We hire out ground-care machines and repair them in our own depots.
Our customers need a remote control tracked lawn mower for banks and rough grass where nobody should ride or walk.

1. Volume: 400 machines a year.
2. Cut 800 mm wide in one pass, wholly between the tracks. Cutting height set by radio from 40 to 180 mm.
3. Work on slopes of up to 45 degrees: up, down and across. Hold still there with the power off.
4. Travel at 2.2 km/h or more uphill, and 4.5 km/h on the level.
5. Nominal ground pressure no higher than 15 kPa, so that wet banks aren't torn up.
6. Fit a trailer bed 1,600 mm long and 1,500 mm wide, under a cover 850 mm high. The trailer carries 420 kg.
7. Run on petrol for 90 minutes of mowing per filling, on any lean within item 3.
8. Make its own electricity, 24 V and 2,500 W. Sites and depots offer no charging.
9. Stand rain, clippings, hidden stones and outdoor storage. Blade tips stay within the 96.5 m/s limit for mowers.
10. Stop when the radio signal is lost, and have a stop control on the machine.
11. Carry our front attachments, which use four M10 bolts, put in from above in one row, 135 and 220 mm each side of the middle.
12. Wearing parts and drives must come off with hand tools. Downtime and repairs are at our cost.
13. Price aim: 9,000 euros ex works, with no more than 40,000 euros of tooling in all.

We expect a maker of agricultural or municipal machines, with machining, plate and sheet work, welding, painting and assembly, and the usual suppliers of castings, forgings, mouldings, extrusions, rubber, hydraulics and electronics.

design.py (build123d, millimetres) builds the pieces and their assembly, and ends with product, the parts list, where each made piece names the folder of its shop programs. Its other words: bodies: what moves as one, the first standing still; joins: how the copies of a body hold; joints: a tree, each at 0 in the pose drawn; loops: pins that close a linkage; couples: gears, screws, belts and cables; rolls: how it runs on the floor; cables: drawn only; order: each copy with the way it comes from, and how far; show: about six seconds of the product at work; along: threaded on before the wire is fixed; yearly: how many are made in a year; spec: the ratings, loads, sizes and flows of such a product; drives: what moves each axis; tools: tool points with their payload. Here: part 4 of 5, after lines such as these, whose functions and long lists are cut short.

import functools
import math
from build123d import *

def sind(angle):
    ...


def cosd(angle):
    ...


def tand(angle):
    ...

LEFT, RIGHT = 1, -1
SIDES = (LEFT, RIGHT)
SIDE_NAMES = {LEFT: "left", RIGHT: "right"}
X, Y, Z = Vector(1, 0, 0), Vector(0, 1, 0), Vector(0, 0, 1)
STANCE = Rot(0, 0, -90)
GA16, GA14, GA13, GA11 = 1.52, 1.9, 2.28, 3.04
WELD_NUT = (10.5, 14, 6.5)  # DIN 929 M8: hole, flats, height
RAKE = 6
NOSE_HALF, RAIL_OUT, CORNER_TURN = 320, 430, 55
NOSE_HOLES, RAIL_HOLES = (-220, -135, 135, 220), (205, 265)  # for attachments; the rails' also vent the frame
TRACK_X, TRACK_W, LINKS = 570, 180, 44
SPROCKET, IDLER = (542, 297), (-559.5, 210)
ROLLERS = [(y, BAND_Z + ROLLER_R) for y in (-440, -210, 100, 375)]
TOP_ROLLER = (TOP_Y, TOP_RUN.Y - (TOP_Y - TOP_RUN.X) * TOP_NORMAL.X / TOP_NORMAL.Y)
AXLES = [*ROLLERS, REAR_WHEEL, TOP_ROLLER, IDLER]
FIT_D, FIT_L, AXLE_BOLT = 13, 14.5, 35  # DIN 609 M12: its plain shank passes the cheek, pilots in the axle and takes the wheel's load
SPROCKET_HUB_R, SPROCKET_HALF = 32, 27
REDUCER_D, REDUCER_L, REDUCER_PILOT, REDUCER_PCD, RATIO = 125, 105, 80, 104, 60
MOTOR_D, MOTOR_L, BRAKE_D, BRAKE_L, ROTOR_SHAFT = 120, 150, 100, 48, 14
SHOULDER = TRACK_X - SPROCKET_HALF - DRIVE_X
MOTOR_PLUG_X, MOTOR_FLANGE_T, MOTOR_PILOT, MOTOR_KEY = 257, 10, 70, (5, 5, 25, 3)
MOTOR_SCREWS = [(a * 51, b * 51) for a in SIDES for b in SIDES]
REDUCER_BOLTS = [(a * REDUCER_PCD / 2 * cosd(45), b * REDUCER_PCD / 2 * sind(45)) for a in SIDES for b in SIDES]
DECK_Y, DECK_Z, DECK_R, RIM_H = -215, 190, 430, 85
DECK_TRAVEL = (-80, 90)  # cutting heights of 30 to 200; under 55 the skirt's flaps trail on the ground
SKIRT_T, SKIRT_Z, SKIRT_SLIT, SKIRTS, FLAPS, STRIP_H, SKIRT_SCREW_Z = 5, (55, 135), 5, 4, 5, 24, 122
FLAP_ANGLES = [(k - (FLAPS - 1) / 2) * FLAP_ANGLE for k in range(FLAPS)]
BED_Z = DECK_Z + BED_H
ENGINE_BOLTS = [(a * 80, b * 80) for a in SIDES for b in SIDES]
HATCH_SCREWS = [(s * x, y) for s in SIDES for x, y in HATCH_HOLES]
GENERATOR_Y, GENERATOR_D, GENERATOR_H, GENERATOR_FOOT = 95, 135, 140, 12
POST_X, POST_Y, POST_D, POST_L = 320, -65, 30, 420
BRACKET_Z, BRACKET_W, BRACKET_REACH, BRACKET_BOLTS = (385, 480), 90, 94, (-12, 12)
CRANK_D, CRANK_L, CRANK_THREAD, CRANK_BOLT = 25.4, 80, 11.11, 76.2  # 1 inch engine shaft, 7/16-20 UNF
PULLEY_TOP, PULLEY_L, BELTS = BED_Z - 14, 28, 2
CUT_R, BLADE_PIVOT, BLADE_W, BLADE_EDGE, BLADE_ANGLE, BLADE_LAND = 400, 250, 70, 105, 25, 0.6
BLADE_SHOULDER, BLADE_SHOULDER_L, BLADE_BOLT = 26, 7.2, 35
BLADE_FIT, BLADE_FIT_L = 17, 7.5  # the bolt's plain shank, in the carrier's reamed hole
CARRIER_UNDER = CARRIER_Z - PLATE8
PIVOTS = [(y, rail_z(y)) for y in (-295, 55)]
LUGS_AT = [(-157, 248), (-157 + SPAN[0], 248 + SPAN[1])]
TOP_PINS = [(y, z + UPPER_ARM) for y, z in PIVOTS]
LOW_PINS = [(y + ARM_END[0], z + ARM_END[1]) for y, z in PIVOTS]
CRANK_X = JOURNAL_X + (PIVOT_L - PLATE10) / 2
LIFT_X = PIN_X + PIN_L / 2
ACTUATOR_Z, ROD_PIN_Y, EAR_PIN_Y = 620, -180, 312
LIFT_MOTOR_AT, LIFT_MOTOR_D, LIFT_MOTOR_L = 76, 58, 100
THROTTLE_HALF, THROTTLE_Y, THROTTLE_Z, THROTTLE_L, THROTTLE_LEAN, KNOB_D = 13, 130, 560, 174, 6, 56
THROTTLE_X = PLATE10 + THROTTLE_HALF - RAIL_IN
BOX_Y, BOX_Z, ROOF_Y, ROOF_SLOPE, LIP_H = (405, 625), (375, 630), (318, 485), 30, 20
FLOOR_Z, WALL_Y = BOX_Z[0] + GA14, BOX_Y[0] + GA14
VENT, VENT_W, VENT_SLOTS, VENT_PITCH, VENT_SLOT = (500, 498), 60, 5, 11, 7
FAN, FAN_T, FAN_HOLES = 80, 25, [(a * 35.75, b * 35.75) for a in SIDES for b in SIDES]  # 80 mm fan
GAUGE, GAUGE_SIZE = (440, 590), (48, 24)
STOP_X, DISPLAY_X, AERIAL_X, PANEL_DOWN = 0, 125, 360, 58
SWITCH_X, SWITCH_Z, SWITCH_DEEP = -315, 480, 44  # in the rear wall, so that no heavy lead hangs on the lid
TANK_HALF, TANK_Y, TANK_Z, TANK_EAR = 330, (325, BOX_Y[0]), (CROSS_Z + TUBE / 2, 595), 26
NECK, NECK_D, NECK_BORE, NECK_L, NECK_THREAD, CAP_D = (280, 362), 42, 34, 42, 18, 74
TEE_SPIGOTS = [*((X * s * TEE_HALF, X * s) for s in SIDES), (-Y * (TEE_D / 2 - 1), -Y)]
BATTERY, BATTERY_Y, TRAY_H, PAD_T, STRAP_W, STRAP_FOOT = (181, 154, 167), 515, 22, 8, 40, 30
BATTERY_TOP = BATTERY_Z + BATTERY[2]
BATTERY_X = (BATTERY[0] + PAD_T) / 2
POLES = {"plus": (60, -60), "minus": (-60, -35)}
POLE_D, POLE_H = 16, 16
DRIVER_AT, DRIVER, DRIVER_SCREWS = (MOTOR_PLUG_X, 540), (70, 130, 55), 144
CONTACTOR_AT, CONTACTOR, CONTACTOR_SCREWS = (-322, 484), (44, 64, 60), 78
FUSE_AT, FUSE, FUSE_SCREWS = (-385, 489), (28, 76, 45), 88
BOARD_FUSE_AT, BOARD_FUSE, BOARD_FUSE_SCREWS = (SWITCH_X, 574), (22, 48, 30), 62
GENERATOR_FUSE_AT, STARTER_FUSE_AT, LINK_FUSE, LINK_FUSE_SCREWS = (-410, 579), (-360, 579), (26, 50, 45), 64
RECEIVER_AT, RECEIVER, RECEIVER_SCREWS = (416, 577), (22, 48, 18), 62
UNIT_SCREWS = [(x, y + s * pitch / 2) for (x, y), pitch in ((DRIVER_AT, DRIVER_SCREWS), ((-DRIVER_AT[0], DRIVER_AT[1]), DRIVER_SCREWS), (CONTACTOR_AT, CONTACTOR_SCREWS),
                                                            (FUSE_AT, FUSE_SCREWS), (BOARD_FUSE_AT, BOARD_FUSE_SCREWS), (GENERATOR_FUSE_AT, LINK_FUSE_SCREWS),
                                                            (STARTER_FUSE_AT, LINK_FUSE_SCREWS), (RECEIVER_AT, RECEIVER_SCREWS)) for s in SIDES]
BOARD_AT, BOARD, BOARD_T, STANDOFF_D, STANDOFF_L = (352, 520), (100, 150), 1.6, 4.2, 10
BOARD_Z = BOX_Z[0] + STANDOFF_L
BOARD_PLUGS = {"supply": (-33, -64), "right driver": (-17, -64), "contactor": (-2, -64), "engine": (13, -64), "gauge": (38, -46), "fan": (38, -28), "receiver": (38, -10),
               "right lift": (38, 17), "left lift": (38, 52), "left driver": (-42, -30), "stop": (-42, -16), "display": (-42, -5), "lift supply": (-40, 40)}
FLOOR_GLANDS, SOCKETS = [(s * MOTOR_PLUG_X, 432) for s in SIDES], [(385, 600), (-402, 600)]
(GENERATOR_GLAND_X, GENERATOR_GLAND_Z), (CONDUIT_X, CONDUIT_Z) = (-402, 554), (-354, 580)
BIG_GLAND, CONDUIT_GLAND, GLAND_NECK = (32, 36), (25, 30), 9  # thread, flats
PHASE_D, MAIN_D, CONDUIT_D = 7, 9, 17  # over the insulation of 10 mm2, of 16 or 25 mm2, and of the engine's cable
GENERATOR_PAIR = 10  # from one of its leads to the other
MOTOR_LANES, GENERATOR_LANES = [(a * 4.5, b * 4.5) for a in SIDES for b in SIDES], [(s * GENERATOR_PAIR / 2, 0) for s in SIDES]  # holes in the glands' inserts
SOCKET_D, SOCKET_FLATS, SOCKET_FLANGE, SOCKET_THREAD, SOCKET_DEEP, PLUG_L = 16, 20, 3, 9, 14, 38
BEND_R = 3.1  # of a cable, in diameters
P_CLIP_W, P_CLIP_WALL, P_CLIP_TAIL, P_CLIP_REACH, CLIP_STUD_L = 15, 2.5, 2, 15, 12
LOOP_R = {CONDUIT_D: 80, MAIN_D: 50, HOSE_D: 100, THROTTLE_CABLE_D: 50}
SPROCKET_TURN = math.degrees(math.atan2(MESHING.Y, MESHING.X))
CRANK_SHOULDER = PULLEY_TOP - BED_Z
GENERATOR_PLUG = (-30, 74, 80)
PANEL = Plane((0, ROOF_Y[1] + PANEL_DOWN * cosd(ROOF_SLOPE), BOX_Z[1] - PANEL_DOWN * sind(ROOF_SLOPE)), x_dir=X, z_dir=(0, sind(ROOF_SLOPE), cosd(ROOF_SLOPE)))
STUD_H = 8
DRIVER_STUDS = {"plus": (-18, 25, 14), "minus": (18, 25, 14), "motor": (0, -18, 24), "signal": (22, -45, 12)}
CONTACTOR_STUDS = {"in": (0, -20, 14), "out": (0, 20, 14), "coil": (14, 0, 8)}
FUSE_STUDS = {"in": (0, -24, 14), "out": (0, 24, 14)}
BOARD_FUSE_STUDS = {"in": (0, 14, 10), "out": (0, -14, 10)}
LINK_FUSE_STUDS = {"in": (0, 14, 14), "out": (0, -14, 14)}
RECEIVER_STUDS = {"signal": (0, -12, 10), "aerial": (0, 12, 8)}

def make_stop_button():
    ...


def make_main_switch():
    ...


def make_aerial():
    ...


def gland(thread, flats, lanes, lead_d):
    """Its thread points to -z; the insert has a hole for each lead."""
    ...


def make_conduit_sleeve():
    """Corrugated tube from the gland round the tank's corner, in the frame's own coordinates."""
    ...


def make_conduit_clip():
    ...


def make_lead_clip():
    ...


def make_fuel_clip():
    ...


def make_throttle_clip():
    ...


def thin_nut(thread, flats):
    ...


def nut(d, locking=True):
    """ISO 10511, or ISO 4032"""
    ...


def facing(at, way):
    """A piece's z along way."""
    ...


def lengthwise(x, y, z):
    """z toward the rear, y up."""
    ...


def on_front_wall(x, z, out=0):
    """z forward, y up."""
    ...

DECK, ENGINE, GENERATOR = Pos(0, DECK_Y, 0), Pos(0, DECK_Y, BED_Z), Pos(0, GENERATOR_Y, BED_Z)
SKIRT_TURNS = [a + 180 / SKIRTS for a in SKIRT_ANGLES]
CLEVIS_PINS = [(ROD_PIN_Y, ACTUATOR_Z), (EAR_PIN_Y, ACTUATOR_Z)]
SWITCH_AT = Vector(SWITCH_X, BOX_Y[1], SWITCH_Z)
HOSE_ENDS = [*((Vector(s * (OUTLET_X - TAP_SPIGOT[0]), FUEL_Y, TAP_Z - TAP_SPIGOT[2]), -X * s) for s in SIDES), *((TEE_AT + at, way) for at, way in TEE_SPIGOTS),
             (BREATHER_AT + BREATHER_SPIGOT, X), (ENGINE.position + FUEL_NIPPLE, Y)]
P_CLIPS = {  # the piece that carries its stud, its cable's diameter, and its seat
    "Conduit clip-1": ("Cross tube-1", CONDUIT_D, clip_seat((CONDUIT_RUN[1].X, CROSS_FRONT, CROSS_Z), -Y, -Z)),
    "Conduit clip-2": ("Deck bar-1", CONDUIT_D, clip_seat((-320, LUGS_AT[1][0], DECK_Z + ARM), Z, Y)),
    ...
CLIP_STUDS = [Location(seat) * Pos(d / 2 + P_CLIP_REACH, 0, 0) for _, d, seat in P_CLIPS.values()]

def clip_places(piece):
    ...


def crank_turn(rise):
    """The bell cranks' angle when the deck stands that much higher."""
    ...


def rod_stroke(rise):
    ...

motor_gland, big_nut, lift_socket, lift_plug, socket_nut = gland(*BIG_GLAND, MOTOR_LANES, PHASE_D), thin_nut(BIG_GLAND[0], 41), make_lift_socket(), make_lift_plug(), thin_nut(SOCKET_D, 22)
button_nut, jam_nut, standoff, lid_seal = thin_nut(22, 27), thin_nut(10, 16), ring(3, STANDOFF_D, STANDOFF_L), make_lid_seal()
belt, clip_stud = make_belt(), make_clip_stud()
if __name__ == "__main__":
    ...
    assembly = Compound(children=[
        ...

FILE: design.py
        Location(PANEL) * Pos(STOP_X, 0, 0) * make_stop_button(),  # Stop button-1
        facing(SWITCH_AT, Y) * make_main_switch(),  # Main switch-1
        Location(PANEL) * Pos(AERIAL_X, 0, 0) * make_aerial(),  # Aerial-1
        Location(PANEL) * facing((STOP_X, 0, -GA16), -Z) * button_nut,  # Button nut-1
        facing(SWITCH_AT - Y * GA14, -Y) * button_nut,  # Switch nut-1
        Location(PANEL) * facing((AERIAL_X, 0, -GA16), -Z) * thin_nut(12, 16),  # Aerial nut-1
        *[facing((x, y, BOX_Z[0]), -Z) * motor_gland for x, y in FLOOR_GLANDS],  # Large gland
        on_front_wall(GENERATOR_GLAND_X, GENERATOR_GLAND_Z) * gland(*BIG_GLAND, GENERATOR_LANES, MAIN_D),  # Generator gland-1
        on_front_wall(CONDUIT_X, CONDUIT_Z) * gland(*CONDUIT_GLAND, [(0, 0)], CONDUIT_D),  # Conduit gland-1
        *[place * big_nut for place in [*(Pos(x, y, FLOOR_Z) for x, y in FLOOR_GLANDS), lengthwise(GENERATOR_GLAND_X, WALL_Y, GENERATOR_GLAND_Z)]],  # Large gland nut
        lengthwise(CONDUIT_X, WALL_Y, CONDUIT_Z) * thin_nut(*CONDUIT_GLAND),  # Conduit nut-1
        make_conduit_sleeve(),  # Conduit sleeve-1
        *[on_front_wall(x, z, SOCKET_FLANGE) * lift_socket for x, z in SOCKETS],  # Lift socket
        *[lengthwise(x, WALL_Y, z) * socket_nut for x, z in SOCKETS],  # Socket nut
        *[on_front_wall(x, z, SOCKET_FLANGE) * lift_plug for x, z in SOCKETS],  # Lift plug
        *[place * clip_stud for place in CLIP_STUDS],  # Clip stud
        *[place * make_conduit_clip() for place in clip_places("Conduit clip")],  # Conduit clip
        *[place * make_lead_clip() for place in clip_places("Lead clip")],  # Lead clip
        *[place * make_fuel_clip() for place in clip_places("Fuel clip")],  # Fuel clip
        *[place * make_throttle_clip() for place in clip_places("Throttle clip")],  # Throttle clip
        *[place * Pos(0, 0, P_CLIP_TAIL) * nut(6) for place in CLIP_STUDS],  # Clip nut
    ])
    assembly.move(STANCE)


# ---------------------------------------------------------------- product

ORANGE, GREY, BLACK, ZINC = "#f8800a paint", "#45484d paint", "#2b2b29 paint", "zinc steel"
S235, S355, DC01 = "mild steel S235", "structural steel S355", "steel DC01"


def made(material, finish, *names, folder=None, **more):
    return {name: {"folder": folder or name.lower().replace(" ", "_"), "material": material, "finish": finish, **more} for name in names}


def bought(what, *names, **more):
    return {name: {"bought": what, **more} for name in names}


def thread(male, d, pitch, start, end):
    return {"male": male, "d": d, "pitch": pitch, "from": list(start), "to": list(end)}


def copies(name, count, first=1):
    return [f"{name}-{k}" for k in range(first, first + count)]


def of_side(name, s, count=1):
    """The copies on that side; the left ones come first."""
    return copies(name, count, 1 + SIDES.index(s) * count)


def one(name, s):
    return of_side(name, s)[0]


BEARING = "ball bearing 6204-2RS C3, 20 x 47 x 14"
REDUCER = "planetary reducer 60:1, two stages, 250 N m rated, 400 N m peak, sealed, output shaft 30"
MOTOR = "brushless motor 24 V 1250 W, 63 A, 4 N m to 3000 rpm, field weakening to 5800 rpm, with Hall sensors and 4 N m spring brake"
PETROL_ENGINE = "single-cylinder petrol motor 608 cc OHV, 7.2 kW at 2150 rpm, governor sealed at 2250 rpm without load, vertical shaft 25.4, 24 V starter, fuel pump"
ALTERNATOR = "generator 28 V 90 A 2500 W, self-exciting alternator with its own fan, rectifier and regulator"
ACTUATOR = "linear actuator 24 V 2500 N, stroke 100, self-locking lead screw, adjustable end switches, 10 k position potentiometer, IP65"
CONDUIT = "slit corrugated conduit, 18 inside, with split gland M25 x 1.5"
THROTTLE = "hand throttle lever with friction pivot"
SHAFT_END = SHOULDER + 2 * SPROCKET_HALF - 1
ROTOR_END = CRANK_SHOULDER - PULLEY_L + 1

pieces = {
    **made(S235, ORANGE, "Nose tube", "Corner tube", "Left rail", "Right rail", "Front leg", "Leg cap", "Leg gusset", "Rear leg", "Leg top", "Actuator ear", "Cross tube", "Outrigger", "Inner cheek", "Outer cheek",
           "Beam top", "Motor plate", "Motor brace", "Guide tube", "Guide end", "Guide collar", "Fork arm", "Fork back", "Fork shank", "Post bracket", "Throttle pad", "Left box side", "Right box side", "Nose sleeve"),
    **made(S235, ORANGE, "Brace cap", folder="leg_top"),
    **made(DC01, ORANGE, "Box tub", "Box lid", "Battery tray", "Generator cover", "Vent hood"),
    **made(S235, GREY, "Deck top", "Deck rim", "Deck rib", "Engine bed", "Bed end", "Jack lug", "Deck arm", "Deck bar", "Front lug", "Rear lug", "Post foot", "Belt hatch", "Lashing sleeve", "Tie bar", "Drop link"),
    **made(S235, GREY, "Front crank", folder="bell_crank"),
    **made(S235, "#b8b6b0 paint", "Rear crank", folder="bell_crank"),
    **made(DC01, "#161616 paint", "Tank shell", "Tank back", "Tank end"),
    **made(S235, "#161616 paint", "Filler neck", "Tank outlet"),
    **made("ductile iron", BLACK, "Track roller", "Rear wheel", "Top roller", "Idler", "Sprocket"),
    **made("steel C45", ZINC, "Axle", "Cutter hub", "Clevis pin", "Pivot sleeve"),
    **made(S235, ZINC, "Axle spacer", "Crush sleeve", "Saddle sleeve", "Pivot spacer", "Skirt strip", "Battery strap"),
    **made(S355, ZINC, "Sprocket washer", "Cutter washer", "Post cap", folder="end_washer"),
    **made("hardened shaft steel", "chrome", "Guide post"),
    **made(S355, ZINC, "Blade carrier"),
    **made("wear steel 450 HB", BLACK, "Blade"),
    **made("aluminium 6061-T6", "aluminium", "Engine pulley", "Generator pulley"),
    **made("aluminium 6063-T6", GREY, "Pivot saddle", "Bracket saddle"),
    **made("rubber", "#252522 rubber", "Skirt"),
    **made("rubber NBR", "black rubber", "Lid gasket"),
    **made("foam", "black foam", "Battery pad", "Middle pad", "Vent filter", "Lid seal"),
    **made("FR4", "green", "Control board"),
    **bought("rubber track 180 x 72 x 44 with steel cords and core bars", "Track", material="rubber", finish="#383937 rubber", grams=28500),
    **bought(REDUCER, "Reducer housing", finish="aluminium", grams=3600, threads=[thread(False, 10, 1.5, (u, v, 0), (u, v, -20)) for u, v in REDUCER_BOLTS]
             + [thread(False, 8, 1.25, (u, v, -REDUCER_L), (u, v, 14 - REDUCER_L)) for u, v in MOTOR_SCREWS]),
    **bought(REDUCER, "Reducer output", finish="steel", grams=1400, threads=[thread(False, 12, 1.75, (0, 0, SHAFT_END), (0, 0, SHAFT_END - 26))]),
    **bought(REDUCER, "Reducer input", finish="steel", grams=200),
    **bought(MOTOR, "Motor stator", finish="black paint", grams=4300),
    **bought(MOTOR, "Motor rotor", finish="steel", grams=1900),
    **bought(MOTOR, "Motor brake", finish="black paint", grams=1300),
    **bought(PETROL_ENGINE, "Engine block", finish="#55534e paint", material="aluminium A380", grams=27400, threads=[thread(False, 8, 1.25, (x, y, 0), (x, y, 20)) for x, y in ENGINE_BOLTS]),
    **bought(PETROL_ENGINE, "Engine cowl", finish="#37393a plastic", grams=3160),
    **bought(PETROL_ENGINE, "Oil cap", finish="#e0b81e plastic", grams=40),
    **bought(PETROL_ENGINE, "Fan screen", finish="#444546 plastic", grams=300),
    **bought(PETROL_ENGINE, "Rocker cover", finish="#3d2c22 paint", grams=200),
    **bought(PETROL_ENGINE, "Silencer", finish="black paint", material="steel", grams=2000),
    **bought(PETROL_ENGINE, "Silencer guard", finish="black paint", material="steel", grams=200),
    **bought(PETROL_ENGINE, "Crankshaft", finish="steel", grams=1700, threads=[thread(False, CRANK_THREAD, 1.27, (0, 0, -CRANK_L), (0, 0, 32 - CRANK_L))]),
    **bought(ALTERNATOR, "Generator stator", finish="aluminium", grams=4500),
    **bought(ALTERNATOR, "Generator rotor", finish="steel", grams=2500, threads=[thread(False, 8, 1.25, (0, 0, ROTOR_END), (0, 0, ROTOR_END + 20))]),
    **bought("cogged V-belt XPA 1000, one of a matched pair", "Belt", material="rubber", finish="black rubber", grams=120),
    **bought(ACTUATOR, "Actuator body", finish="#55585a paint", material="aluminium 6063-T6", grams=1900),
    **bought(ACTUATOR, "Actuator rod", finish="stainless steel", material="stainless steel 304", grams=600),
    **bought(THROTTLE, "Throttle base", finish="#8e9092 paint", grams=300),
    **bought(THROTTLE, "Throttle lever", finish="#2e2c2a plastic", grams=220),
    **bought("flanged plain linear bushing 30 x 45 x 123, graphite-plugged bronze liners, wipers", "Post bushing", finish="steel", grams=640),
    **bought("wrapped bronze bush 20 x 22 x 10", "Pivot bush", finish="bronze", material="phosphor bronze", grams=6),
    **bought("wrapped bronze bush 12 x 14 x 10", "Pin bush", finish="bronze", material="phosphor bronze", grams=3),
    **bought(BEARING, "Bearing inner ring", finish="steel", grams=54),
    **bought(BEARING, "Bearing outer ring", finish="steel", grams=52),
    **bought("parallel key DIN 6885 8 x 7 x 45", "Sprocket key", finish="steel"),
    **bought("parallel key 6.35 x 6.35 x 58", "Crank key", finish="steel"),
    **bought("parallel key DIN 6885 5 x 5 x 20", "Generator key", finish="steel"),
    **bought("circlip DIN 471 32", "Circlip", finish="blackened steel", material="spring steel", flexible=True),
    **bought("DIN6799 8", "Pin clip"),
    **bought("shoulder screw ISO 7379 12 x 12, M10", "Shoulder screw", finish=ZINC, threads=[thread(True, 10, 1.5, (0, 0, 0), (0, 0, -16))]),
    **bought("mower blade bolt M16 10.9, shoulder 26 x 7.2, fitted shank 17", "Blade bolt", finish=ZINC, threads=[thread(True, 16, 2, (0, 0, -BLADE_FIT_L), (0, 0, -BLADE_BOLT))]),

    **bought("hexagon fit bolt DIN 609 M12 x 35", "Axle bolt", finish=ZINC, threads=[thread(True, 12, 1.75, (0, 0, -FIT_L), (0, 0, -AXLE_BOLT))]),
    **bought("hexagon bolt 7/16-20 UNF x 3", "Crank bolt", finish=ZINC, threads=[thread(True, CRANK_THREAD, 1.27, (0, 0, 0), (0, 0, -CRANK_BOLT))]),
    **bought("hardened washer DIN 6340 M8", "Pulley washer", "Foot washer", finish=ZINC),
    **bought("hardened washer DIN 6340 M12", "Crank washer", finish=ZINC),
    **bought("weld nut DIN 929 M8", "Generator nut", finish="steel", material=S235, threads=[thread(False, 8, 1.25, (0, 0, -0.8), (0, 0, WELD_NUT[2]))]),
    **bought("ISO4017 M16x100", "Tension bolt"),
    **bought("ISO4017 M16x30", "Foot screw"),
    **bought("ISO4017 M12x110", "Pivot bolt"),
    **bought("ISO4017 M12x90", "Nose bolt"),
    **bought("ISO4017 M12x30", "Sprocket bolt"),
    **bought("ISO4017 M12x25", "Post bolt"),
    **bought("ISO4017 M10x25", "Reducer bolt"),
    **bought("ISO4017 M10x20", "Carrier bolt"),
    **bought("ISO4017 M8x85", "Bracket bolt"),
    **bought("ISO4017 M8x80", "Jack bolt"),
    **bought("ISO4017 M8x30", "Foot bolt"),
    **bought("ISO4017 M8x25", "Generator bolt"),
    **bought("ISO4017 M8x20", "Engine bolt", "Pulley bolt"),
    **bought("ISO4017 M6x10", "Hatch bolt"),
    **bought("ISO7380 M8x16", "Blanking screw"),
    **bought("ISO7380 M6x20", "Skirt screw", finish="blackened steel"),
    **bought("ISO7380 M6x12", "Cover screw", "Throttle screw", "Lid screw"),
    **bought("ISO7380 M6x10", "Rear screw"),
    **bought("ISO7380 M4x40", "Fan screw"),
    **bought("ISO4762 M8x20", "Motor screw"),
    **bought("ISO4762 M6x20", "Bushing screw"),
    **bought("ISO4762 M6x12", "Strap screw"),
    **bought("ISO4762 M6x10", "Tank screw"),
    **bought("ISO4762 M4x8", "Unit screw", "Tee screw"),
    **bought("ISO4762 M3x6", "Board screw"),
    **bought("ISO4032 M16", "Tension nut"),
    **bought("ISO4032 M8", "Jack nut"),
    **bought("ISO7040 M16", "Blade nut"),
    **bought("ISO7040 M12", "Pivot nut", "Nose nut"),
    **bought("ISO7040 M8", "Foot nut", "Bracket nut", "Blanking nut"),
    **bought("ISO7040 M6", "Strap nut", "Skirt nut", "Bushing nut", "Clip nut"),
    **bought("ISO10511 M4", "Fan nut"),
    **bought("ISO4035 M10", "Jam nut"),
    **bought("ISO7089 M16", "Blade washer"),
    **bought("ISO7089 M12", "Axle washer", "Pivot washer", "Nose washer"),
    **bought("ISO7089 M8", "Generator washer", "Bracket washer"),
    **bought("spacer sleeve 4.3 x 8 x 5", "Fan spacer", finish="black plastic", material="PA6"),
    **bought("NYLON M6", "Lid washer", "Rear washer"),
    **bought("CLINCH M6", "Lid nut", "Rear nut", "Tank nut", "Cover nut", "Hatch nut"),
    **bought("CLINCH M4", "Unit nut", "Tee nut"),
    **bought("STANDOFF M3x10", "Standoff"),
    **bought("sealed fuel cap M42 x 2 with NBR seal, no vent", "Fuel cap", finish="#2c2b29 plastic", material="PA6", grams=90, threads=[thread(False, NECK_D, 2, (0, 0, 0), (0, 0, -16))]),
    **bought("fuel tap with strainer, M10 x 1, barb for hose 5", "Fuel tap", finish="zinc", grams=80, threads=[thread(True, 10, 1, (0, 0, 0), (0, 0, -10))]),
    **bought("bonded sealing washer M10, steel with NBR lip", "Tap washer", finish=ZINC),
    **bought("gravity selector tee for petrol, shuts its uphill inlet, barbs for hose 5", "Fuel tee", finish="aluminium", grams=110),
    **bought("snap-in roll-over vent valve with float and NBR grommet, barb for hose 5", "Breather", finish="black plastic", material="PA6", grams=12),
    **bought("spring hose clip 10", "Hose clip", finish=ZINC, material="spring steel"),
    **bought("rubber-lined P-clip DIN 3016, 17 x 15", "Conduit clip", finish="blackened steel", grams=14),
    **bought("rubber-lined P-clip DIN 3016, 15 x 15, closed oval round two leads", "Lead clip", finish="blackened steel", grams=13),
    **bought("rubber-lined P-clip DIN 3016, 10 x 15", "Fuel clip", finish="blackened steel", grams=11),
    **bought("rubber-lined P-clip DIN 3016, 5 x 15", "Throttle clip", finish="blackened steel", grams=8),
    **bought("flangeless weld stud M6 x 12", "Clip stud", finish="steel", material=S235, threads=[thread(True, 6, 1, (0, 0, 0), (0, 0, CLIP_STUD_L))]),
    **bought("sealed lead battery 24 V 20.5 Ah", "Battery", finish="black plastic", grams=12400),
    **bought("brushless motor driver 24 V, 70 A rated, 80 A peak, with brake output and over-voltage braking", "Motor driver", finish="aluminium", grams=850),
    **bought("contactor 24 V coil, 200 A", "Contactor", finish="black plastic", grams=350),
    **bought("fuse ANL 150 A in its holder", "Main fuse", finish="black plastic", grams=90),
    **bought("blade fuse 7.5 A in its holder", "Board fuse", finish="black plastic", grams=30),
    **bought("fuse MIDI 125 A in its holder", "Generator fuse", finish="black plastic", grams=50),
    **bought("fuse MIDI 70 A in its holder", "Starter fuse", finish="black plastic", grams=50),
    **bought("radio receiver 5 V 2.4 GHz, serial output, fail-safe", "Receiver", finish="black plastic", grams=30),
    **bought("fan 80 x 25, 24 V 2 W", "Fan", finish="black plastic", grams=80),
    **bought("snap-in charge gauge 24 V, with gasket", "Charge gauge", finish="black plastic", material="ABS", grams=25),
    **bought("snap-in volt and hour meter 24 V, with gasket", "Display", finish="black plastic", material="ABS", grams=35),
    **bought("emergency stop button 22 mm, latching, normally closed, 24 V 6 A", "Stop button", finish="red plastic", grams=50, threads=[thread(True, 22, 1, (0, 0, 0), (0, 0, -12))]),
    **bought("battery main switch 24 V 200 A", "Main switch", finish="black plastic", grams=160, threads=[thread(True, 22, 1, (0, 0, 0), (0, 0, -12))]),
    **bought("puck aerial 2.4 GHz, M12", "Aerial", finish="black plastic", grams=40, threads=[thread(True, 12, 1.5, (0, 0, 0), (0, 0, -12))]),
    **bought("panel nut M22 x 1", "Button nut", "Switch nut", finish="black plastic", grams=4, threads=[thread(False, 22, 1, (0, 0, 0), (0, 0, 5))]),
    **bought("split cable gland M32 x 1.5, insert 4 x 7", "Large gland", finish="black plastic", material="PA6", grams=30, threads=[thread(True, 32, 1.5, (0, 0, 0), (0, 0, -GLAND_NECK))]),
    **bought("split cable gland M32 x 1.5, insert 2 x 9", "Generator gland", finish="black plastic", material="PA6", grams=30, threads=[thread(True, 32, 1.5, (0, 0, 0), (0, 0, -GLAND_NECK))]),
    **bought(CONDUIT, "Conduit gland", finish="black plastic", material="PA6", grams=18, threads=[thread(True, 25, 1.5, (0, 0, 0), (0, 0, -GLAND_NECK))]),
    **bought("gland locknut M32 x 1.5", "Large gland nut", finish="black plastic", material="PA6", grams=4, threads=[thread(False, 32, 1.5, (0, 0, 0), (0, 0, 5))]),
    **bought("gland locknut M25 x 1.5", "Conduit nut", finish="black plastic", material="PA6", grams=3, threads=[thread(False, 25, 1.5, (0, 0, 0), (0, 0, 5))]),
    **bought("gland locknut M16 x 1.5", "Socket nut", finish="black plastic", material="PA6", grams=2, threads=[thread(False, SOCKET_D, 1.5, (0, 0, 0), (0, 0, 5))]),
    **bought("gland locknut M12 x 1.5", "Aerial nut", finish="black plastic", material="PA6", grams=1, threads=[thread(False, 12, 1.5, (0, 0, 0), (0, 0, 5))]),
    **bought(CONDUIT, "Conduit sleeve", finish="#3a3835 plastic", material="PA6", grams=20),
    **bought("keyed panel socket M16, 5 poles, 10 A, IP67", "Lift socket", finish="black plastic", material="PA6", grams=10,
             threads=[thread(True, SOCKET_D, 1.5, (0, 0, -SOCKET_FLANGE), (0, 0, -SOCKET_FLANGE - SOCKET_DEEP)), thread(True, SOCKET_D, 1, (0, 0, 0), (0, 0, SOCKET_THREAD))]),
    **bought("keyed cable plug M16, 5 poles, 10 A, IP67", "Lift plug", finish="black plastic", material="PA6", grams=14, threads=[thread(False, SOCKET_D, 1, (0, 0, 0), (0, 0, SOCKET_THREAD))]),
}

bodies, joints, loops, couples, joins, drives, order = {"frame": []}, [], [], [], [], [], []


def stand(point):
    """A point or direction of the mower's own frame, as the mower stands."""
    return [round(v, 4) for v in (STANCE * Pos(*point)).position]


def hinge(name, on, at, axis, members, **more):
    bodies[name] = members
    joints.append({"name": name, "type": "hinge", "on": on, "moves": name, "at": stand(at), "axis": stand(axis), **more})


def join(how, piece, *others):
    joins.extend([piece, other, how] for other in others)


def put(names, way=None, travel=60, **more):
    step = {"put": [names] if isinstance(names, str) else names, **more}
    return {**step, "from": stand(way), "travel": travel} if way is not None else step


def group(name, *steps):
    return {"group": name, "steps": list(steps)}


def wheel_steps(s, k, wheel):
    """Axle, bearings and spacers go into a wheel on the bench."""
    axle = of_side("Axle", s, len(AXLES))[k]
    steps = [put(wheel), put(axle, X, 140)]
    for n, end in enumerate(SIDES):
        inner_ring, outer_ring, distance = (of_side(name, s, 2 * len(AXLES))[2 * k + n] for name in ("Bearing inner ring", "Bearing outer ring", "Axle spacer"))
        join("press", axle, distance)
        steps += [put([inner_ring, outer_ring], X * s * end), put(distance, X * s * end, 20)]
    return group(wheel, *steps)


def weld_studs(piece):
    """The studs for a piece's P-clips are welded on before it is coated, and their threads are masked."""
    studs = {f"Clip stud-{k}": seat for k, (carrier, _, seat) in enumerate(P_CLIPS.values(), 1) if carrier == piece}
    join("weld", piece, *studs)
    return [put(name, seat.z_dir, 15) for name, seat in studs.items()]


def axle_bolts(s, which):
    return [put([of_side(name, s, 2 * len(AXLES))[2 * k + n] for k in which], X * s * end, 45) for name in ("Axle washer", "Axle bolt") for n, end in enumerate(SIDES)]


RAILS = {LEFT: "Left rail-1", RIGHT: "Right rail-1"}
BOX_SIDES = {LEFT: "Left box side-1", RIGHT: "Right box side-1"}
FRAME_UP, FRAME_REAR, PANEL_UP = Vector(0, -sind(RAKE), cosd(RAKE)), Vector(0, cosd(RAKE), sind(RAKE)), PANEL.z_dir
ENGINE_PARTS = ["Engine block-1", "Engine cowl-1", "Oil cap-1", "Fan screen-1", "Rocker cover-1", "Silencer-1", "Silencer guard-1"]
STROKE = [round(rod_stroke(rise), 1) for rise in DECK_TRAVEL]

# The chassis is MIG welded in a jig, and then powder coated
join("weld", "Nose tube-1", *copies("Nose sleeve", len(NOSE_HOLES)))
order += [put("Nose tube-1"), put(copies("Nose sleeve", len(NOSE_HOLES)), FRAME_UP, 65), put(copies("Corner tube", 2), FRAME_UP, 80), put(list(RAILS.values()), FRAME_UP, 80)]
for s in SIDES:
    front_rigger, rear_rigger = of_side("Outrigger", s, 2)
    join("weld", one("Corner tube", s), "Nose tube-1", RAILS[s])
    join("weld", one("Front leg", s), RAILS[s], one("Leg cap", s), front_rigger)
    join("weld", one("Leg gusset", s), RAILS[s], one("Front leg", s))
    join("weld", one("Rear leg", s), RAILS[s], one("Leg top", s), rear_rigger, "Cross tube-1")
    join("weld", one("Actuator ear", s), one("Leg top", s))
    join("weld", one("Inner cheek", s), front_rigger, rear_rigger, one("Beam top", s), one("Motor plate", s))
    join("weld", one("Outer cheek", s), front_rigger, rear_rigger, one("Beam top", s))
    join("weld", one("Motor plate", s), rear_rigger)
    join("weld", one("Motor brace", s), one("Rear leg", s), one("Motor plate", s), one("Brace cap", s))
    join("weld", one("Guide tube", s), one("Beam top", s), one("Guide end", s), one("Guide collar", s))
    join("weld", one("Guide end", s), one("Beam top", s), one("Inner cheek", s), one("Outer cheek", s))
    join("weld", one("Guide collar", s), one("Beam top", s))
    join("weld", one("Post bracket", s), RAILS[s])
    join("weld", BOX_SIDES[s], "Box tub-1", RAILS[s], one("Vent hood", s))
    join("weld", "Box tub-1", RAILS[s])
    order += [put(one("Front leg", s), X * s), put([one("Leg cap", s), one("Leg gusset", s)], X * s), put(one("Rear leg", s), X * s), put(one("Leg top", s), Z), put(one("Actuator ear", s), Z),
              put(one("Motor brace", s), Y), put(one("Brace cap", s), Y), put(one("Post bracket", s), -X * s)]
join("weld", "Throttle pad-1", RAILS[RIGHT])
order += [put("Throttle pad-1", X, 20), put("Cross tube-1", -Z, 300), *weld_studs("Cross tube-1"), *weld_studs("Post bracket-2")]
for s in SIDES:
    order += [group(f"{SIDE_NAMES[s]} beam", put(one("Beam top", s)), put(one("Guide tube", s), Z), put([one("Guide end", s), one("Guide collar", s)], Z), put(one("Inner cheek", s), -X * s),
                    put(of_side("Outrigger", s, 2), -X * s, 180), put(one("Outer cheek", s), X * s), put(one("Motor plate", s), -X * s)), put(f"@{SIDE_NAMES[s]} beam", X * s, 100)]
join("weld", "Box tub-1", "Battery tray-1")
join("press", "Box tub-1", *copies("Lid nut", 4), *copies("Rear nut", 3), *copies("Tank nut", 4), *copies("Unit nut", len(UNIT_SCREWS)), *copies("Tee nut", 2), *copies("Standoff", 4))
order += [group("tub", put("Box tub-1"), put("Battery tray-1", Z, 20), put(copies("Lid nut", 4), -Z, 10), put(copies("Rear nut", 3), -Y, 10), put(copies("Tank nut", 4), Y, 10),
                put([*copies("Unit nut", len(UNIT_SCREWS)), *copies("Standoff", 4)], -Z, 15), put(copies("Tee nut", 2), Z, 10)),
          put("@tub", Y, 100), put(list(BOX_SIDES.values()), Y, 360), *(put(one("Vent hood", s), X * s, 20) for s in SIDES),
          put("Crush sleeve-5", FRAME_REAR, 65), put("Nose washer-1", -FRAME_REAR, 20), put("Nose bolt-1", -FRAME_REAR, 100), put("Nose washer-2", FRAME_REAR, 30), put("Nose nut-1", FRAME_REAR, 30)]

# Running gear
for s in SIDES:
    side, out = SIDE_NAMES[s], X * s
    wheels = [*of_side("Track roller", s, len(ROLLERS)), one("Rear wheel", s), one("Top roller", s), one("Idler", s)]
    names = [*(f"{side} roller {k + 1}" for k in range(len(ROLLERS))), f"{side} rear wheel", f"{side} top roller", f"{side} idler"]
    reducer, motor = ([one(name, s) for name in parts] for parts in (("Reducer housing", "Reducer output", "Reducer input"), ("Motor stator", "Motor rotor", "Motor brake")))
    hinge(f"{side} sprocket", "frame", (s * TRACK_X, *SPROCKET), X, [one(name, s) for name in ("Sprocket", "Reducer output", "Sprocket key", "Sprocket washer", "Sprocket bolt")])
    hinge(f"{side} rotor", "frame", (s * MOTOR_PLUG_X, *SPROCKET), X, [one("Motor rotor", s), one("Reducer input", s)])
    couples.append({"follows": f"{side} rotor", "drive": f"{side} sprocket", "ratio": RATIO, "between": [one("Reducer input", s), one("Reducer output", s)], "unit": True})
    drives.append({"joint": f"{side} sprocket", "by": [one("Motor stator", s), one("Motor rotor", s)], "rated": 216, "peak": 275, "speed": 580, "brake": True})
    for k, (wheel, name, at) in enumerate(zip(wheels, names, AXLES)):
        outer_rings = of_side("Bearing outer ring", s, 2 * len(AXLES))[2 * k:2 * k + 2]
        hinge(name, "frame", (s * TRACK_X, *at), X, [wheel, *outer_rings])
        join("press", wheel, *outer_rings)
        couples.append({"follows": name, "drive": f"{side} sprocket", "between": [wheel, one("Sprocket", s)], "belt": one("Track", s)})
    join("weld", one("Fork shank", s), one("Fork back", s))
    join("weld", one("Fork back", s), *of_side("Fork arm", s, 2))
    join("snap", one("Circlip", s), one("Lashing sleeve", s))
    order += [group(f"{side} gearmotor", put(reducer), put(motor, -out, 50), put(of_side("Motor screw", s, 4), -out, 30), put(one("Sprocket key", s), Y * cosd(SPROCKET_TURN) + Z * sind(SPROCKET_TURN), 20)),
              put(f"@{side} gearmotor", -out, 120), put(of_side("Reducer bolt", s, 4), out, 35), put(one("Sprocket", s), path=[stand(out * 54), stand(Z * 40), stand(out * 60)]),
              put(one("Sprocket washer", s), out, 20), put(one("Sprocket bolt", s), out, 40), put(one("Blanking screw", s), out, 20), put(one("Blanking nut", s), -out, 20)]
    for k, wheel in enumerate(wheels[:-1]):
        order += [wheel_steps(s, k, wheel), put(f"@{wheel}", Z if AXLES[k] == TOP_ROLLER else -Z, 140), *axle_bolts(s, [k])]
    order += [group(f"{side} fork", put(one("Fork back", s)), put(of_side("Fork arm", s, 2), Z), put(one("Fork shank", s), Y), wheel_steps(s, len(AXLES) - 1, wheels[-1]), put(f"@{wheels[-1]}", -Y, 160),
                    *axle_bolts(s, [len(AXLES) - 1])), put(f"@{side} fork", -Y, 180),
              group(f"{side} tensioner", put(one("Tension bolt", s)), put(one("Tension nut", s), -Y, 80)), put(f"@{side} tensioner", Y, 70),
              put(one("Lashing sleeve", s), out, 160), put(one("Circlip", s), -out, 15)]

# Deck with engine, generator and cutter
deck_frame = ["Deck top-1", "Deck rim-1", *copies("Deck rib", 2), "Engine bed-1", "Bed end-1", "Jack lug-1", *copies("Deck arm", 2), "Deck bar-1", *copies("Front lug", 2), *copies("Rear lug", 2)]
hatch_nuts, hatch_bolts = (copies(name, len(HATCH_SCREWS)) for name in ("Hatch nut", "Hatch bolt"))
bodies["deck"] = [*deck_frame, *copies("Skirt", SKIRTS), *copies("Skirt strip", SKIRTS), *copies("Skirt screw", SKIRTS * FLAPS), *copies("Skirt nut", SKIRTS * FLAPS), *hatch_nuts, *hatch_bolts,
                  *(n for name in ("Belt hatch", "Post foot", "Guide post", "Foot screw", "Post cap", "Post bolt") for n in copies(name, 2)), *ENGINE_PARTS, "Generator stator-1", *copies("Belt", BELTS), "Generator cover-1",
                  "Jack bolt-1", "Jack nut-1", f"Hose clip-{len(HOSE_ENDS)}",
                  *(n for name in ("Foot bolt", "Foot washer", "Foot nut", "Engine bolt", "Generator washer", "Generator bolt", "Generator nut", "Cover screw", "Cover nut") for n in copies(name, 4)),
                  *(n for name in ("Shoulder screw", "Jam nut") for s in SIDES for n in of_side(name, s, 6)[4:])]
joints.append({"name": "deck", "type": "slide", "on": "frame", "moves": "deck", "at": stand((POST_X, POST_Y, BRACKET_Z[1])), "axis": stand(Z), "range": list(DECK_TRAVEL)})  # ended by the actuators' switches
hinge("cutter", "deck", (0, DECK_Y, BED_Z), Z, ["Crankshaft-1", "Crank key-1", "Engine pulley-1", "Cutter hub-1", "Blade carrier-1", *copies("Carrier bolt", 4), "Cutter washer-1", "Crank bolt-1",
                                                 *copies("Blade bolt", 2), *copies("Blade washer", 2), *copies("Blade nut", 2)])
hinge("generator", "deck", (0, GENERATOR_Y, BED_Z), Z, ["Generator rotor-1", "Generator key-1", "Generator pulley-1", "Pulley washer-1", "Pulley bolt-1"])
couples += [{"follows": "generator", "drive": "cutter", "between": ["Generator pulley-1", "Engine pulley-1"], "belt": name} for name in copies("Belt", BELTS)]
drives.append({"joint": "cutter", "by": ["Engine block-1", "Crankshaft-1"], "rated": 32, "peak": 36, "speed": 13500})  # 2250 rpm without load, 94 m/s at the blade tips; under load 7.2 kW at 2150 rpm, of the 11.5 that it has at 3600
join("weld", "Deck top-1", "Deck rim-1", *copies("Deck rib", 2), "Engine bed-1", "Bed end-1", *copies("Deck arm", 2), "Deck bar-1")
join("weld", "Deck rim-1", *copies("Deck rib", 2))
join("weld", "Engine bed-1", "Bed end-1", "Jack lug-1", "Deck bar-1", *copies("Deck arm", 2), *copies("Generator nut", 4))
join("press", "Deck top-1", *hatch_nuts)
join("press", "Engine bed-1", *copies("Cover nut", 4))
deck_steps = [put("Deck top-1"), put(hatch_nuts, Z, 10), put("Deck rim-1", -Z, 100), put(copies("Deck rib", 2), -Z, 100),
              group("bed", put("Engine bed-1"), put("Jack lug-1", Z), put(copies("Generator nut", 4), -Z, 10), *(put(of_side("Cover nut", s, 2), -X * s, 10) for s in SIDES)), put("@bed", Z),
              put("Bed end-1", -Y), put([*copies("Deck arm", 2), "Deck bar-1"], Z), *weld_studs("Deck bar-1")]
for s in SIDES:
    hinge(f"{SIDE_NAMES[s]} blade", "cutter", (s * BLADE_PIVOT, DECK_Y, CARRIER_UNDER), Z, [one("Blade", s)])
    join("weld", one("Front lug", s), one("Deck arm", s))
    join("weld", one("Rear lug", s), "Deck bar-1")
    deck_steps.append(put([one("Front lug", s), one("Rear lug", s)], X * s))
for k, angle in enumerate(SKIRT_TURNS):
    inward = Vector(-cosd(angle), -sind(angle))
    deck_steps += [put(f"Skirt-{k + 1}", -Z, 100), put(f"Skirt strip-{k + 1}", inward, 40)]
    deck_steps += [put(f"{name}-{k * FLAPS + n + 1}", Vector(cosd(angle + a), sind(angle + a)) * way, 25) for n, a in enumerate(FLAP_ANGLES) for name, way in (("Skirt screw", 1), ("Skirt nut", -1))]
for s in SIDES:
    deck_steps += [group(f"{SIDE_NAMES[s]} post", put(one("Post foot", s)), put(one("Guide post", s), Z), put(one("Foot screw", s), -Z)), put(f"@{SIDE_NAMES[s]} post", Z)]
deck_steps += [put(copies("Foot bolt", 4), Z), put(copies("Foot washer", 4), -Z), put(copies("Foot nut", 4), -Z),
               group("jack", put("Jack bolt-1"), put("Jack nut-1", Y, 60)), put("@jack", -Y, 50),
               group("engine", put([*ENGINE_PARTS, "Crankshaft-1"]), put("Crank key-1", X, 20), put(f"Hose clip-{len(HOSE_ENDS)}", Y)), put("@engine", Z, 120), put(copies("Engine bolt", 4), -Z, 100), put("Engine pulley-1", -Z, 120),
               group("generator", put(["Generator stator-1", "Generator rotor-1"]), put("Generator key-1", X, 20), put("Generator pulley-1", -Z), put("Pulley washer-1", -Z), put("Pulley bolt-1", -Z)),
               put("@generator", Z, 80), *(put(name, in_place="wound") for name in copies("Belt", BELTS)),  # endless belts, laid on from below while the generator is slid forward
               put(copies("Generator washer", 4), Z, 20), put(copies("Generator bolt", 4), Z, 30), group("cover", put("Generator cover-1"), *weld_studs("Generator cover-1")), put("@cover", Z, 250),
               *(put(of_side("Cover screw", s, 2), X * s, 20) for s in SIDES), put(copies("Belt hatch", 2), -Z, 140), put(hatch_bolts, -Z, 20),
               group("cutter", put("Cutter hub-1"), put("Blade carrier-1", -Z), put(copies("Carrier bolt", 4), -Z), put(copies("Blade", 2), -Z), put(copies("Blade bolt", 2), -Z),
                     put(copies("Blade washer", 2), Z), put(copies("Blade nut", 2), Z)),
               put("@cutter", -Z, 160), put("Cutter washer-1", -Z), put("Crank bolt-1", -Z, 100)]

# Tank, throttle and saddles; then the deck is raised into the frame
join("weld", "Tank shell-1", "Tank back-1", *copies("Tank end", 2), "Filler neck-1", *copies("Tank outlet", 2))  # TIG, leak tested
join("snap", "Breather-1", "Tank shell-1")
for k, fitting in enumerate([*copies("Fuel tap", 2), *["Fuel tee-1"] * len(TEE_SPIGOTS), "Breather-1", "Engine block-1"], 1):
    join("clamp", f"Hose clip-{k}", fitting)
join("weld", "Tank back-1", *copies("Tank end", 2))
hinge("throttle", "frame", (THROTTLE_X, THROTTLE_Y, THROTTLE_Z), X, ["Throttle lever-1"], range=[-10, 25], holds_by=["Throttle base-1", "Throttle lever-1"])
order += [group("tank", put("Tank shell-1"), put("Filler neck-1", Z), put(copies("Tank outlet", 2), -Z), put(copies("Tank end", 2), Y, 90), put("Tank back-1", Y), put("Breather-1", Z, 45),
                put(copies("Tap washer", 2), -Z, 20), put(copies("Fuel tap", 2), -Z, 20)), put("@tank", Z, 280), put("Fuel tee-1", -Z, 30), put(copies("Tee screw", 2), -Z, 20),
          put(copies("Tank screw", 4), -Y, 20), put(["Conduit gland-1", "Conduit sleeve-1"], path=[stand(-Y * 12), stand(Z * 200)]),
          put(["Throttle base-1", "Throttle lever-1"], X), put(copies("Throttle screw", 2), X, 20)]
for s in SIDES:
    order += [put(of_side("Saddle sleeve", s, 2), X * s, 65), put(one("Bracket saddle", s), X * s), put(of_side("Bracket bolt", s, 2), X * s, 95),
              put(of_side("Bracket washer", s, 2), -X * s, 20), put(of_side("Bracket nut", s, 2), -X * s, 20)]

# Lift linkage
lift_steps = []
for s in SIDES:
    side, out = SIDE_NAMES[s], X * s
    cranks, links = [one("Front crank", s), one("Rear crank", s)], of_side("Drop link", s, 2)
    screws, jam_nuts, bushes = (of_side(name, s, 6) for name in ("Shoulder screw", "Jam nut", "Pin bush"))
    pins, clips = of_side("Clevis pin", s, 2), of_side("Pin clip", s, 2)
    order += [put(of_side("Crush sleeve", s, 2), -out, 65), put([one("Pivot saddle", s), one("Pivot spacer", s)], out, 30)]
    for k, end in enumerate(("front", "rear")):
        bush = of_side("Pivot bush", s, 2)[k]
        hinge(f"{side} {end} crank", "frame", (s * CRANK_X, *PIVOTS[k]), X, [cranks[k], bush, *screws[k:4:2], *jam_nuts[k:4:2]], range=[round(crank_turn(rise), 1) for rise in DECK_TRAVEL])
        hinge(f"{side} {end} link", f"{side} {end} crank", (s * LIFT_X, *LOW_PINS[k]), X, [links[k], bushes[2 + k], bushes[4 + k]])
        loops.append({"between": [f"{side} {end} link", "deck"], "at": stand((s * LIFT_X, *LUGS_AT[k])), "axis": stand(X)})
        join("press", cranks[k], bush)
        join("press", links[k], bushes[2 + k], bushes[4 + k])
        order += [group(cranks[k], put(cranks[k]), put(bush, out, 15), put(of_side("Pivot sleeve", s, 2)[k], -out, 20)), put(f"@{cranks[k]}", out, 20), put(of_side("Crank washer", s, 2)[k], out, 20),
                  put(of_side("Pivot bolt", s, 2)[k], out, 120), put(of_side("Pivot washer", s, 2)[k], -out, 25), put(of_side("Pivot nut", s, 2)[k], -out, 25)]
        lift_steps += [group(links[k], put(links[k]), put([bushes[2 + k], bushes[4 + k]], out, 15)), put(f"@{links[k]}", out, 20), put([screws[2 + k], screws[4 + k]], out, 28)]
    hinge(f"{side} tie bar", f"{side} front crank", (s * LIFT_X, *TOP_PINS[0]), X, [one("Tie bar", s), *bushes[:2], pins[0], clips[0]])
    hinge(f"{side} actuator", "frame", (s * LIFT_X, *CLEVIS_PINS[1]), X, [one("Actuator body", s)])
    bodies[f"{side} rod"] = [one("Actuator rod", s)]
    joints.append({"name": f"{side} lift", "type": "slide", "on": f"{side} actuator", "moves": f"{side} rod", "at": stand((s * LIFT_X, *CLEVIS_PINS[0])), "axis": stand(-Y), "range": STROKE})
    loops += [{"between": [f"{side} tie bar", f"{side} rear crank"], "at": stand((s * LIFT_X, *TOP_PINS[1])), "axis": stand(X)},
              {"between": [f"{side} rod", f"{side} tie bar"], "at": stand((s * LIFT_X, *CLEVIS_PINS[0])), "axis": stand(X)}]
    drives.append({"joint": f"{side} lift", "by": [one("Actuator body", s), one("Actuator rod", s)], "rated": 2500, "peak": 3000, "speed": 8, "brake": True})
    join("press", one("Tie bar", s), *bushes[:2])
    for pin, clip in zip(pins, clips):
        join("snap", clip, pin)
    lift_steps += [group(f"{side} tie bar", put(one("Tie bar", s)), put(bushes[:2], out, 15)), put(f"@{side} tie bar", out, 20), put(screws[:2], out, 30), put(jam_nuts, path=[stand(-out * 90), stand(Z * 400)]),
                   put([one("Actuator body", s), one("Actuator rod", s)], Z, 80), put(pins, out, 45), put(clips, Z, 20)]
order += [group("deck", *deck_steps), put("@deck", -Z, 650), put(copies("Post bushing", 2), Z, 280), put(copies("Bushing screw", 8), Z, 30),
          *(put(copies("Bushing nut", 8)[k::2], path=[stand(-Z * 15), stand(Y * way * 40), stand(Z * 300)]) for k, way in enumerate(SIDES)), put(copies("Post cap", 2), Z, 20), put(copies("Post bolt", 2), Z, 35), *lift_steps]

# The P-clips come on the harness, at the marks that set each loop's length
for k, (clip, (carrier, _, seat)) in enumerate(P_CLIPS.items(), 1):
    if carrier in bodies["deck"]:
        bodies["deck"] += [clip, f"Clip stud-{k}", f"Clip nut-{k}"]
    order += [put(clip, seat.z_dir, 15), put(f"Clip nut-{k}", seat.z_dir, 15)]

# Electrics, lid and tracks
join("snap", "Charge gauge-1", "Left box side-1")
join("snap", "Display-1", "Box lid-1")
join("glue", "Battery strap-1", "Battery pad-1")  # self-adhesive, like the filters' rims, the gasket and the seals
join("glue", "Box tub-1", "Lid gasket-1")
for s in SIDES:
    join("glue", BOX_SIDES[s], one("Vent filter", s), one("Lid seal", s))
LIFT_OUT = stand(Z * 300)
order += [put(copies("Large gland", 2), -Z, 15), put(copies("Large gland nut", 2), path=[stand(Z * 15), stand(Y * 60), LIFT_OUT]), put(["Generator gland-1", *copies("Lift socket", 2)], -Y, 20),
          put(["Large gland nut-3", "Conduit nut-1", *copies("Socket nut", 2)], path=[stand(Y * 60), LIFT_OUT]), put(copies("Lift plug", 2), -Y, 15),
          *(put(f"Hose clip-{k}", way, 20) for k, (_, way) in enumerate(HOSE_ENDS[:-1], 1)),
          put([*copies("Motor driver", 2), "Contactor-1", "Main fuse-1", "Board fuse-1", "Generator fuse-1", "Starter fuse-1", "Receiver-1", "Control board-1"], Z, 300),
          put([*copies("Unit screw", len(UNIT_SCREWS)), *copies("Board screw", 4)], Z, 300),
          *(put(name, path=[stand(X * aside), stand(Z * 30), stand(Y * 10), LIFT_OUT]) for name, aside in (("Battery-1", 8), ("Middle pad-1", -8), ("Battery-2", -8))), group("strap", put("Battery strap-1"), put("Battery pad-1", -Z, 200)),
          put("@strap", Z, 300), put(copies("Strap screw", 2), Z, 300), put(copies("Strap nut", 2), -Z, 10), *(put(one("Vent filter", s), path=[stand(-X * s * 10), LIFT_OUT]) for s in SIDES),
          put(copies("Fan screw", 4), X, 45), put(copies("Fan spacer", 4), -X, 45), put("Fan-1", path=[stand(-X * 40), LIFT_OUT]), put(copies("Fan nut", 4), -X, 12), put("Charge gauge-1", X, 25),
          put("Main switch-1", Y, 50), put("Switch nut-1", path=[stand(-Y * 50), LIFT_OUT]), put("Lid gasket-1", Z, 20), put(copies("Lid seal", 2), Z, 100),
          group("lid", put("Box lid-1"), put(["Display-1", "Stop button-1", "Aerial-1"], PANEL_UP), put(["Button nut-1", "Aerial nut-1"], -PANEL_UP)), put("@lid", path=[stand(PANEL_UP * 10), stand(Z * 120)]),
          put(copies("Lid washer", 4), Z, 10), put(copies("Lid screw", 4), Z, 20), put(copies("Rear washer", 3), Y, 10), put(copies("Rear screw", 3), Y, 20), put("Fuel cap-1", Z, 30),
          put("Track-1", in_place="wound"), put("Track-2", in_place="wound")]  # endless tracks: with the fork right back, the guide teeth pass over the idler

# Rails and what hangs on them
#   28 V, 90 A: the generator, which rectifies and regulates under its own fan, by two leads (16 mm2) and a 125 A fuse to the batteries' side of the main switch.
#   24 V, 150 A fused: two batteries in parallel, fuse, main switch (25 mm2). It feeds the starter (10 mm2, fused 70 A), the control board (1.5 mm2, fused 7.5 A) and the contactor.
#   24 V, 2 x 63 A (2 x 80 A peak): contactor to both motor drivers (25 mm2). Each driver reaches its motor by three leads (10 mm2), and its Hall sensors and brake by a fourth (7 x 0.5 mm2).
#     Downhill the drivers charge the batteries up to 29 V; above that they brake into the motors' windings, and the mower slows.
#   24 V, 2 x 4.7 A: from the left driver's studs, behind the contactor (2.5 mm2), to a 7.5 A fuse, two reversing relays and a MOSFET with shunt for each lift actuator.
#     Each actuator's cable (2 x 1.5 and 3 x 0.25 mm2) has a plug at the box; its potentiometer lets the controller keep both sides in step, and its end switches are inside.
#   24 V, 0.4 A: the stop button lies in series with the contactor's coil and the relays', so it cuts drives and lift, drops the brakes and earths the ignition.
#   24 V, 0.15 A: fan, display and charge gauge, from the board.  24 V, 1.5 A, fused 3 A: the starter's solenoid.  5 V, 0.1 A: the board's regulator, for controller, receiver and potentiometers.
cables = []
RED_LEAD, BLACK_LEAD, GREY_LEAD = "red rubber", "black rubber", "#3a3835 rubber"


def lead(d, finish, *corners, ends=("frame", "frame"), leaves=1, wide=()):
    """A cable along the corners, bent at three diameters and a little more, the wide ones at its loop's radius; the first few ride on ends[0], the others on ends[1]."""
    corners = [Vector(c) for c in corners]
    ways = [(b - a).normalized() for a, b in zip(corners, corners[1:])]
    through = [[ends[0], stand(corners[0]), stand(ways[0])]]
    for k, (corner, before, after) in enumerate(zip(corners[1:], ways, ways[1:]), 1):
        if k == leaves and k in wide:  # a loop's bight, which swings free from one body to the other
            continue
        back = (LOOP_R[d] if k in wide else BEND_R * d) * tand(before.get_angle(after) / 2)
        through.append([ends[k >= leaves], stand(corner - before * back), stand(before)])
        if before != after:
            through.append([ends[k >= leaves], stand(corner + after * back), stand(after)])
    cables.append({"d": d, "finish": finish, "through": [*through, [ends[1], stand(corners[-1]), stand(ways[-1])]]})


def service_loop(d, finish, fixed, loop, carried):
    """A cable along its corners on the frame, round those of the loop that hangs free, and along those on the deck."""
    lead(d, finish, *fixed, *loop, *carried, ends=("frame", "deck"), leaves=len(fixed) + len(loop) // 2, wide=range(len(fixed), len(fixed) + len(loop)))


def in_clip(name, along=0, up=0):
    """A point on the line of the cable through a P-clip."""
    _, d, seat = P_CLIPS[name]
    return seat.from_local_coords((0, along, P_CLIP_WALL + d / 2 + up))


def bundle(d, finishes, lanes, *corners):
    """Leads side by side from a gland; lanes: where each lies across the first run."""
    corners = [Vector(c) for c in corners]
    ways = [(b - a).normalized() for a, b in zip(corners, corners[1:])]
    for finish, aside in zip(finishes, lanes):
        path = [corners[0] + aside]
        for corner, before, after in zip(corners[1:], ways, ways[1:] + ways[-1:]):
            path.append(path[-1] + before * (corner - path[-1]).dot(before + after) / before.dot(before + after))
        lead(d, finish, *path)


def stud(at, size, studs, name, way=Z):
    """Where a lead leaves a stud: its top, or its side toward way."""
    x, y, d = studs[name]
    top = Vector(at[0] + x, at[1] + y, FLOOR_Z + size[2] + STUD_H)
    return top if way == Z else top + way * d / 2 - Z * 3


def pole(s, name, way=Z):
    top = Vector(s * BATTERY_X + POLES[name][0], BATTERY_Y + POLES[name][1], BATTERY_TOP + POLE_H)
    return top if way == Z else top + way * POLE_D / 2 - Z * POLE_H / 2


def driver_stud(s, name, way=Z):
    return stud((s * DRIVER_AT[0], DRIVER_AT[1]), DRIVER, DRIVER_STUDS, name, way)


contactor_stud = functools.partial(stud, CONTACTOR_AT, CONTACTOR, CONTACTOR_STUDS)
fuse_stud = functools.partial(stud, FUSE_AT, FUSE, FUSE_STUDS)
board_fuse_stud = functools.partial(stud, BOARD_FUSE_AT, BOARD_FUSE, BOARD_FUSE_STUDS)
generator_fuse_stud, starter_fuse_stud = (functools.partial(stud, at, LINK_FUSE, LINK_FUSE_STUDS) for at in (GENERATOR_FUSE_AT, STARTER_FUSE_AT))
receiver_stud = functools.partial(stud, RECEIVER_AT, RECEIVER, RECEIVER_STUDS)


def rise(point, z):
    """The point, and a corner above it at height z."""
    return point, Vector(point.X, point.Y, z)


def drop(point, z):
    return rise(point, z)[::-1]

def to_board(name, z, dx=0, dy=0):
    return drop(Vector(BOARD_AT[0] + BOARD_PLUGS[name][0] + dx, BOARD_AT[1] + BOARD_PLUGS[name][1] + dy, BOARD_Z + BOARD_T), z)


def across_box(name, x, z, dx=0):
    """Along the front wall from x, and down to a plug of the board."""
    corner, plug_at = to_board(name, z - 45, dx)
    return (x, DUCT_Y, z), (plug_at.X, DUCT_Y, z), corner, plug_at


def under_panel(x, deep):
    return PANEL.from_local_coords((x, 0, -deep))


def on_engine(point):
    return Vector(point) + Vector(0, DECK_Y, BED_Z)


DUCT_Y, POLE_Z, INSIDE_Y = 421, BATTERY_TOP + POLE_H / 2, BOX_Y[0] + GLAND_NECK
lead(MAIN_D, RED_LEAD, pole(LEFT, "plus", -X), pole(RIGHT, "plus", X))
lead(MAIN_D, BLACK_LEAD, pole(LEFT, "minus", -X), pole(RIGHT, "minus", X))
lead(MAIN_D, RED_LEAD, pole(RIGHT, "plus", -X), (-230, 455, POLE_Z), *drop(fuse_stud("in"), 490))
lead(MAIN_D, RED_LEAD, *rise(fuse_stud("out"), SWITCH_Z), (FUSE_AT[0], 594, SWITCH_Z), (SWITCH_X - 11, 594, SWITCH_Z))
lead(MAIN_D, RED_LEAD, SWITCH_AT - Y * SWITCH_DEEP, SWITCH_AT - Y * (SWITCH_DEEP + 20), (CONTACTOR_AT[0], 520, 500), *drop(contactor_stud("in"), 500))
lead(MAIN_D, RED_LEAD, *rise(contactor_stud("out"), 478), *drop(driver_stud(RIGHT, "plus"), 478))
lead(MAIN_D, RED_LEAD, driver_stud(RIGHT, "plus", Y), driver_stud(RIGHT, "plus", Y) + Y * 36, driver_stud(LEFT, "plus", Y) + Y * 36, driver_stud(LEFT, "plus", Y))
lead(MAIN_D, BLACK_LEAD, pole(RIGHT, "minus", -X), (-205, 480, POLE_Z), *drop(driver_stud(RIGHT, "minus"), 500))
lead(MAIN_D, BLACK_LEAD, pole(LEFT, "minus", X), (230, 480, POLE_Z), *drop(driver_stud(LEFT, "minus"), 510))
lead(4, RED_LEAD, *rise(board_fuse_stud("in"), SWITCH_Z - 11))
lead(4, RED_LEAD, *rise(board_fuse_stud("out"), 455), (-285, 520, 455), (-285, 460, 455), *across_box("supply", -275, 508, 2))
lead(4, BLACK_LEAD, driver_stud(LEFT, "minus", -Y), driver_stud(LEFT, "minus", -Y) - Y * 12, (297, 525, 437), (297, 474, 425), *to_board("supply", 408, -2))
lead(4, RED_LEAD, *rise(driver_stud(LEFT, "plus"), 462), (268, 545, 462), *to_board("lift supply", 462, dy=-4))
lead(4, BLACK_LEAD, driver_stud(LEFT, "minus", X), *to_board("lift supply", driver_stud(LEFT, "minus", X).Z, dy=4))
lead(5, GREY_LEAD, *rise(driver_stud(RIGHT, "signal"), 516), *across_box("right driver", -215, 516))
lead(5, GREY_LEAD, *rise(driver_stud(LEFT, "signal"), 460), *to_board("left driver", 460))
lead(5, GREY_LEAD, *rise(contactor_stud("coil"), 470), (-297, 425, 470), *across_box("contactor", -285, 524))
lead(3, GREY_LEAD, (RAIL_OUT + GA13 - 20, *GAUGE), (397, *GAUGE), (397, 450, 555), *to_board("gauge", 530))
lead(3, GREY_LEAD, *rise(Vector(409, 514, VENT[1] - FAN / 2), 435), *to_board("fan", 412))
lead(4, GREY_LEAD, *rise(receiver_stud("signal"), 425), *to_board("receiver", 425))
# The lid's three leads lie in loops, so that it lifts by 300 with them plugged in
lead(5, GREY_LEAD, under_panel(STOP_X - 11, 28), under_panel(-150, 28), (-150, 492, 606), (200, 492, 606), *to_board("stop", 575))
lead(4, GREY_LEAD, under_panel(DISPLAY_X, 20), under_panel(DISPLAY_X, 34), (105, 504, 578), (-40, 504, 578), (-40, 550, 564), (220, 550, 564), *to_board("display", 530))
lead(3, BLACK_LEAD, under_panel(AERIAL_X, 12), under_panel(AERIAL_X, 36), (345, 545, 540), (345, 560, 430), (345, 585, 430), (365, 592, 545), *drop(receiver_stud("aerial"), 530))
for s, (gland_x, gland_y), (wall_x, wall_z) in zip(SIDES, FLOOR_GLANDS, SOCKETS):
    bundle(PHASE_D, [BLACK_LEAD] * 3 + [GREY_LEAD], [Vector(a, 0, b) for a, b in MOTOR_LANES],
           (gland_x, SPROCKET[0] - MOTOR_D / 2 - 10, SPROCKET[1]), (gland_x, gland_y, SPROCKET[1]), (gland_x, gland_y, 485), *drop(driver_stud(s, "motor"), 485))
    motor_y, plug_y = EAR_PIN_Y - LIFT_MOTOR_AT, BOX_Y[0] - SOCKET_FLANGE - PLUG_L
    lead(7, BLACK_LEAD, (wall_x, motor_y + 25, ACTUATOR_Z - 15), (wall_x, motor_y + 42, ACTUATOR_Z - 15), (wall_x, 312, 584), (wall_x, plug_y - 18, wall_z), (wall_x, plug_y, wall_z), ends=(f"{SIDE_NAMES[s]} actuator", "frame"))
    inside = [(wall_x, 450, wall_z), *to_board("left lift", 540)] if s == LEFT else [(wall_x, 446, wall_z), (300, 446, wall_z), (372, 480, 560), *to_board("right lift", 490, -2)]
    lead(6, BLACK_LEAD, (wall_x, BOX_Y[0] + SOCKET_DEEP, wall_z), *inside)
GENERATOR_IN, GENERATOR_OUT = Vector(GENERATOR_GLAND_X, INSIDE_Y, GENERATOR_GLAND_Z), GENERATOR.position + GENERATOR_PLUG
GENERATOR_MINUS, GENERATOR_PLUS = (GENERATOR_IN + X * x for x, _ in GENERATOR_LANES)
# The generator's leads lie along the cross tube, behind the engine's cable, and loop down behind the deck
LEDGE_Y, LEDGE_Z = 303, TANK_Z[0] + 5
upper_clip, lower_clip = (functools.partial(in_clip, name, up=GENERATOR_PAIR / 2) for name in copies("Lead clip", 2))
BRINK = upper_clip((LEDGE_Z - upper_clip().Z) / (upper_clip(1) - upper_clip()).Z)
LEDGE_RUN = [(-355, LEDGE_Y, GENERATOR_GLAND_Z), (-255, LEDGE_Y, LEDGE_Z), (-110, LEDGE_Y, LEDGE_Z), BRINK - X * 40, BRINK, upper_clip()]
GENERATOR_LOOP = [upper_clip(-20), (195, 325, 235), (130, 230, 215), lower_clip(-15)]
for finish, (aside, _) in zip((BLACK_LEAD, RED_LEAD), GENERATOR_LANES):
    ledge, hanging, riser = ([Vector(c) + Y * aside for c in corners] for corners in (LEDGE_RUN, GENERATOR_LOOP, [lower_clip(), lower_clip(lower_clip().X - GENERATOR_OUT.X)]))
    service_loop(MAIN_D, finish, [GENERATOR_IN + X * aside, (GENERATOR_GLAND_X + aside, LEDGE_Y + aside, GENERATOR_GLAND_Z), *ledge], hanging,
                 [riser[0], *rise(riser[1], GENERATOR_OUT.Z + aside), GENERATOR_OUT + Z * aside])
lead(MAIN_D, RED_LEAD, GENERATOR_PLUS, GENERATOR_PLUS + Y * 100, *drop(generator_fuse_stud("in"), 510))
lead(MAIN_D, RED_LEAD, generator_fuse_stud("out", -Y), fuse_stud("out", Y))
lead(MAIN_D, BLACK_LEAD, GENERATOR_MINUS, GENERATOR_MINUS + Y * 66, *drop(pole(RIGHT, "minus"), 605))
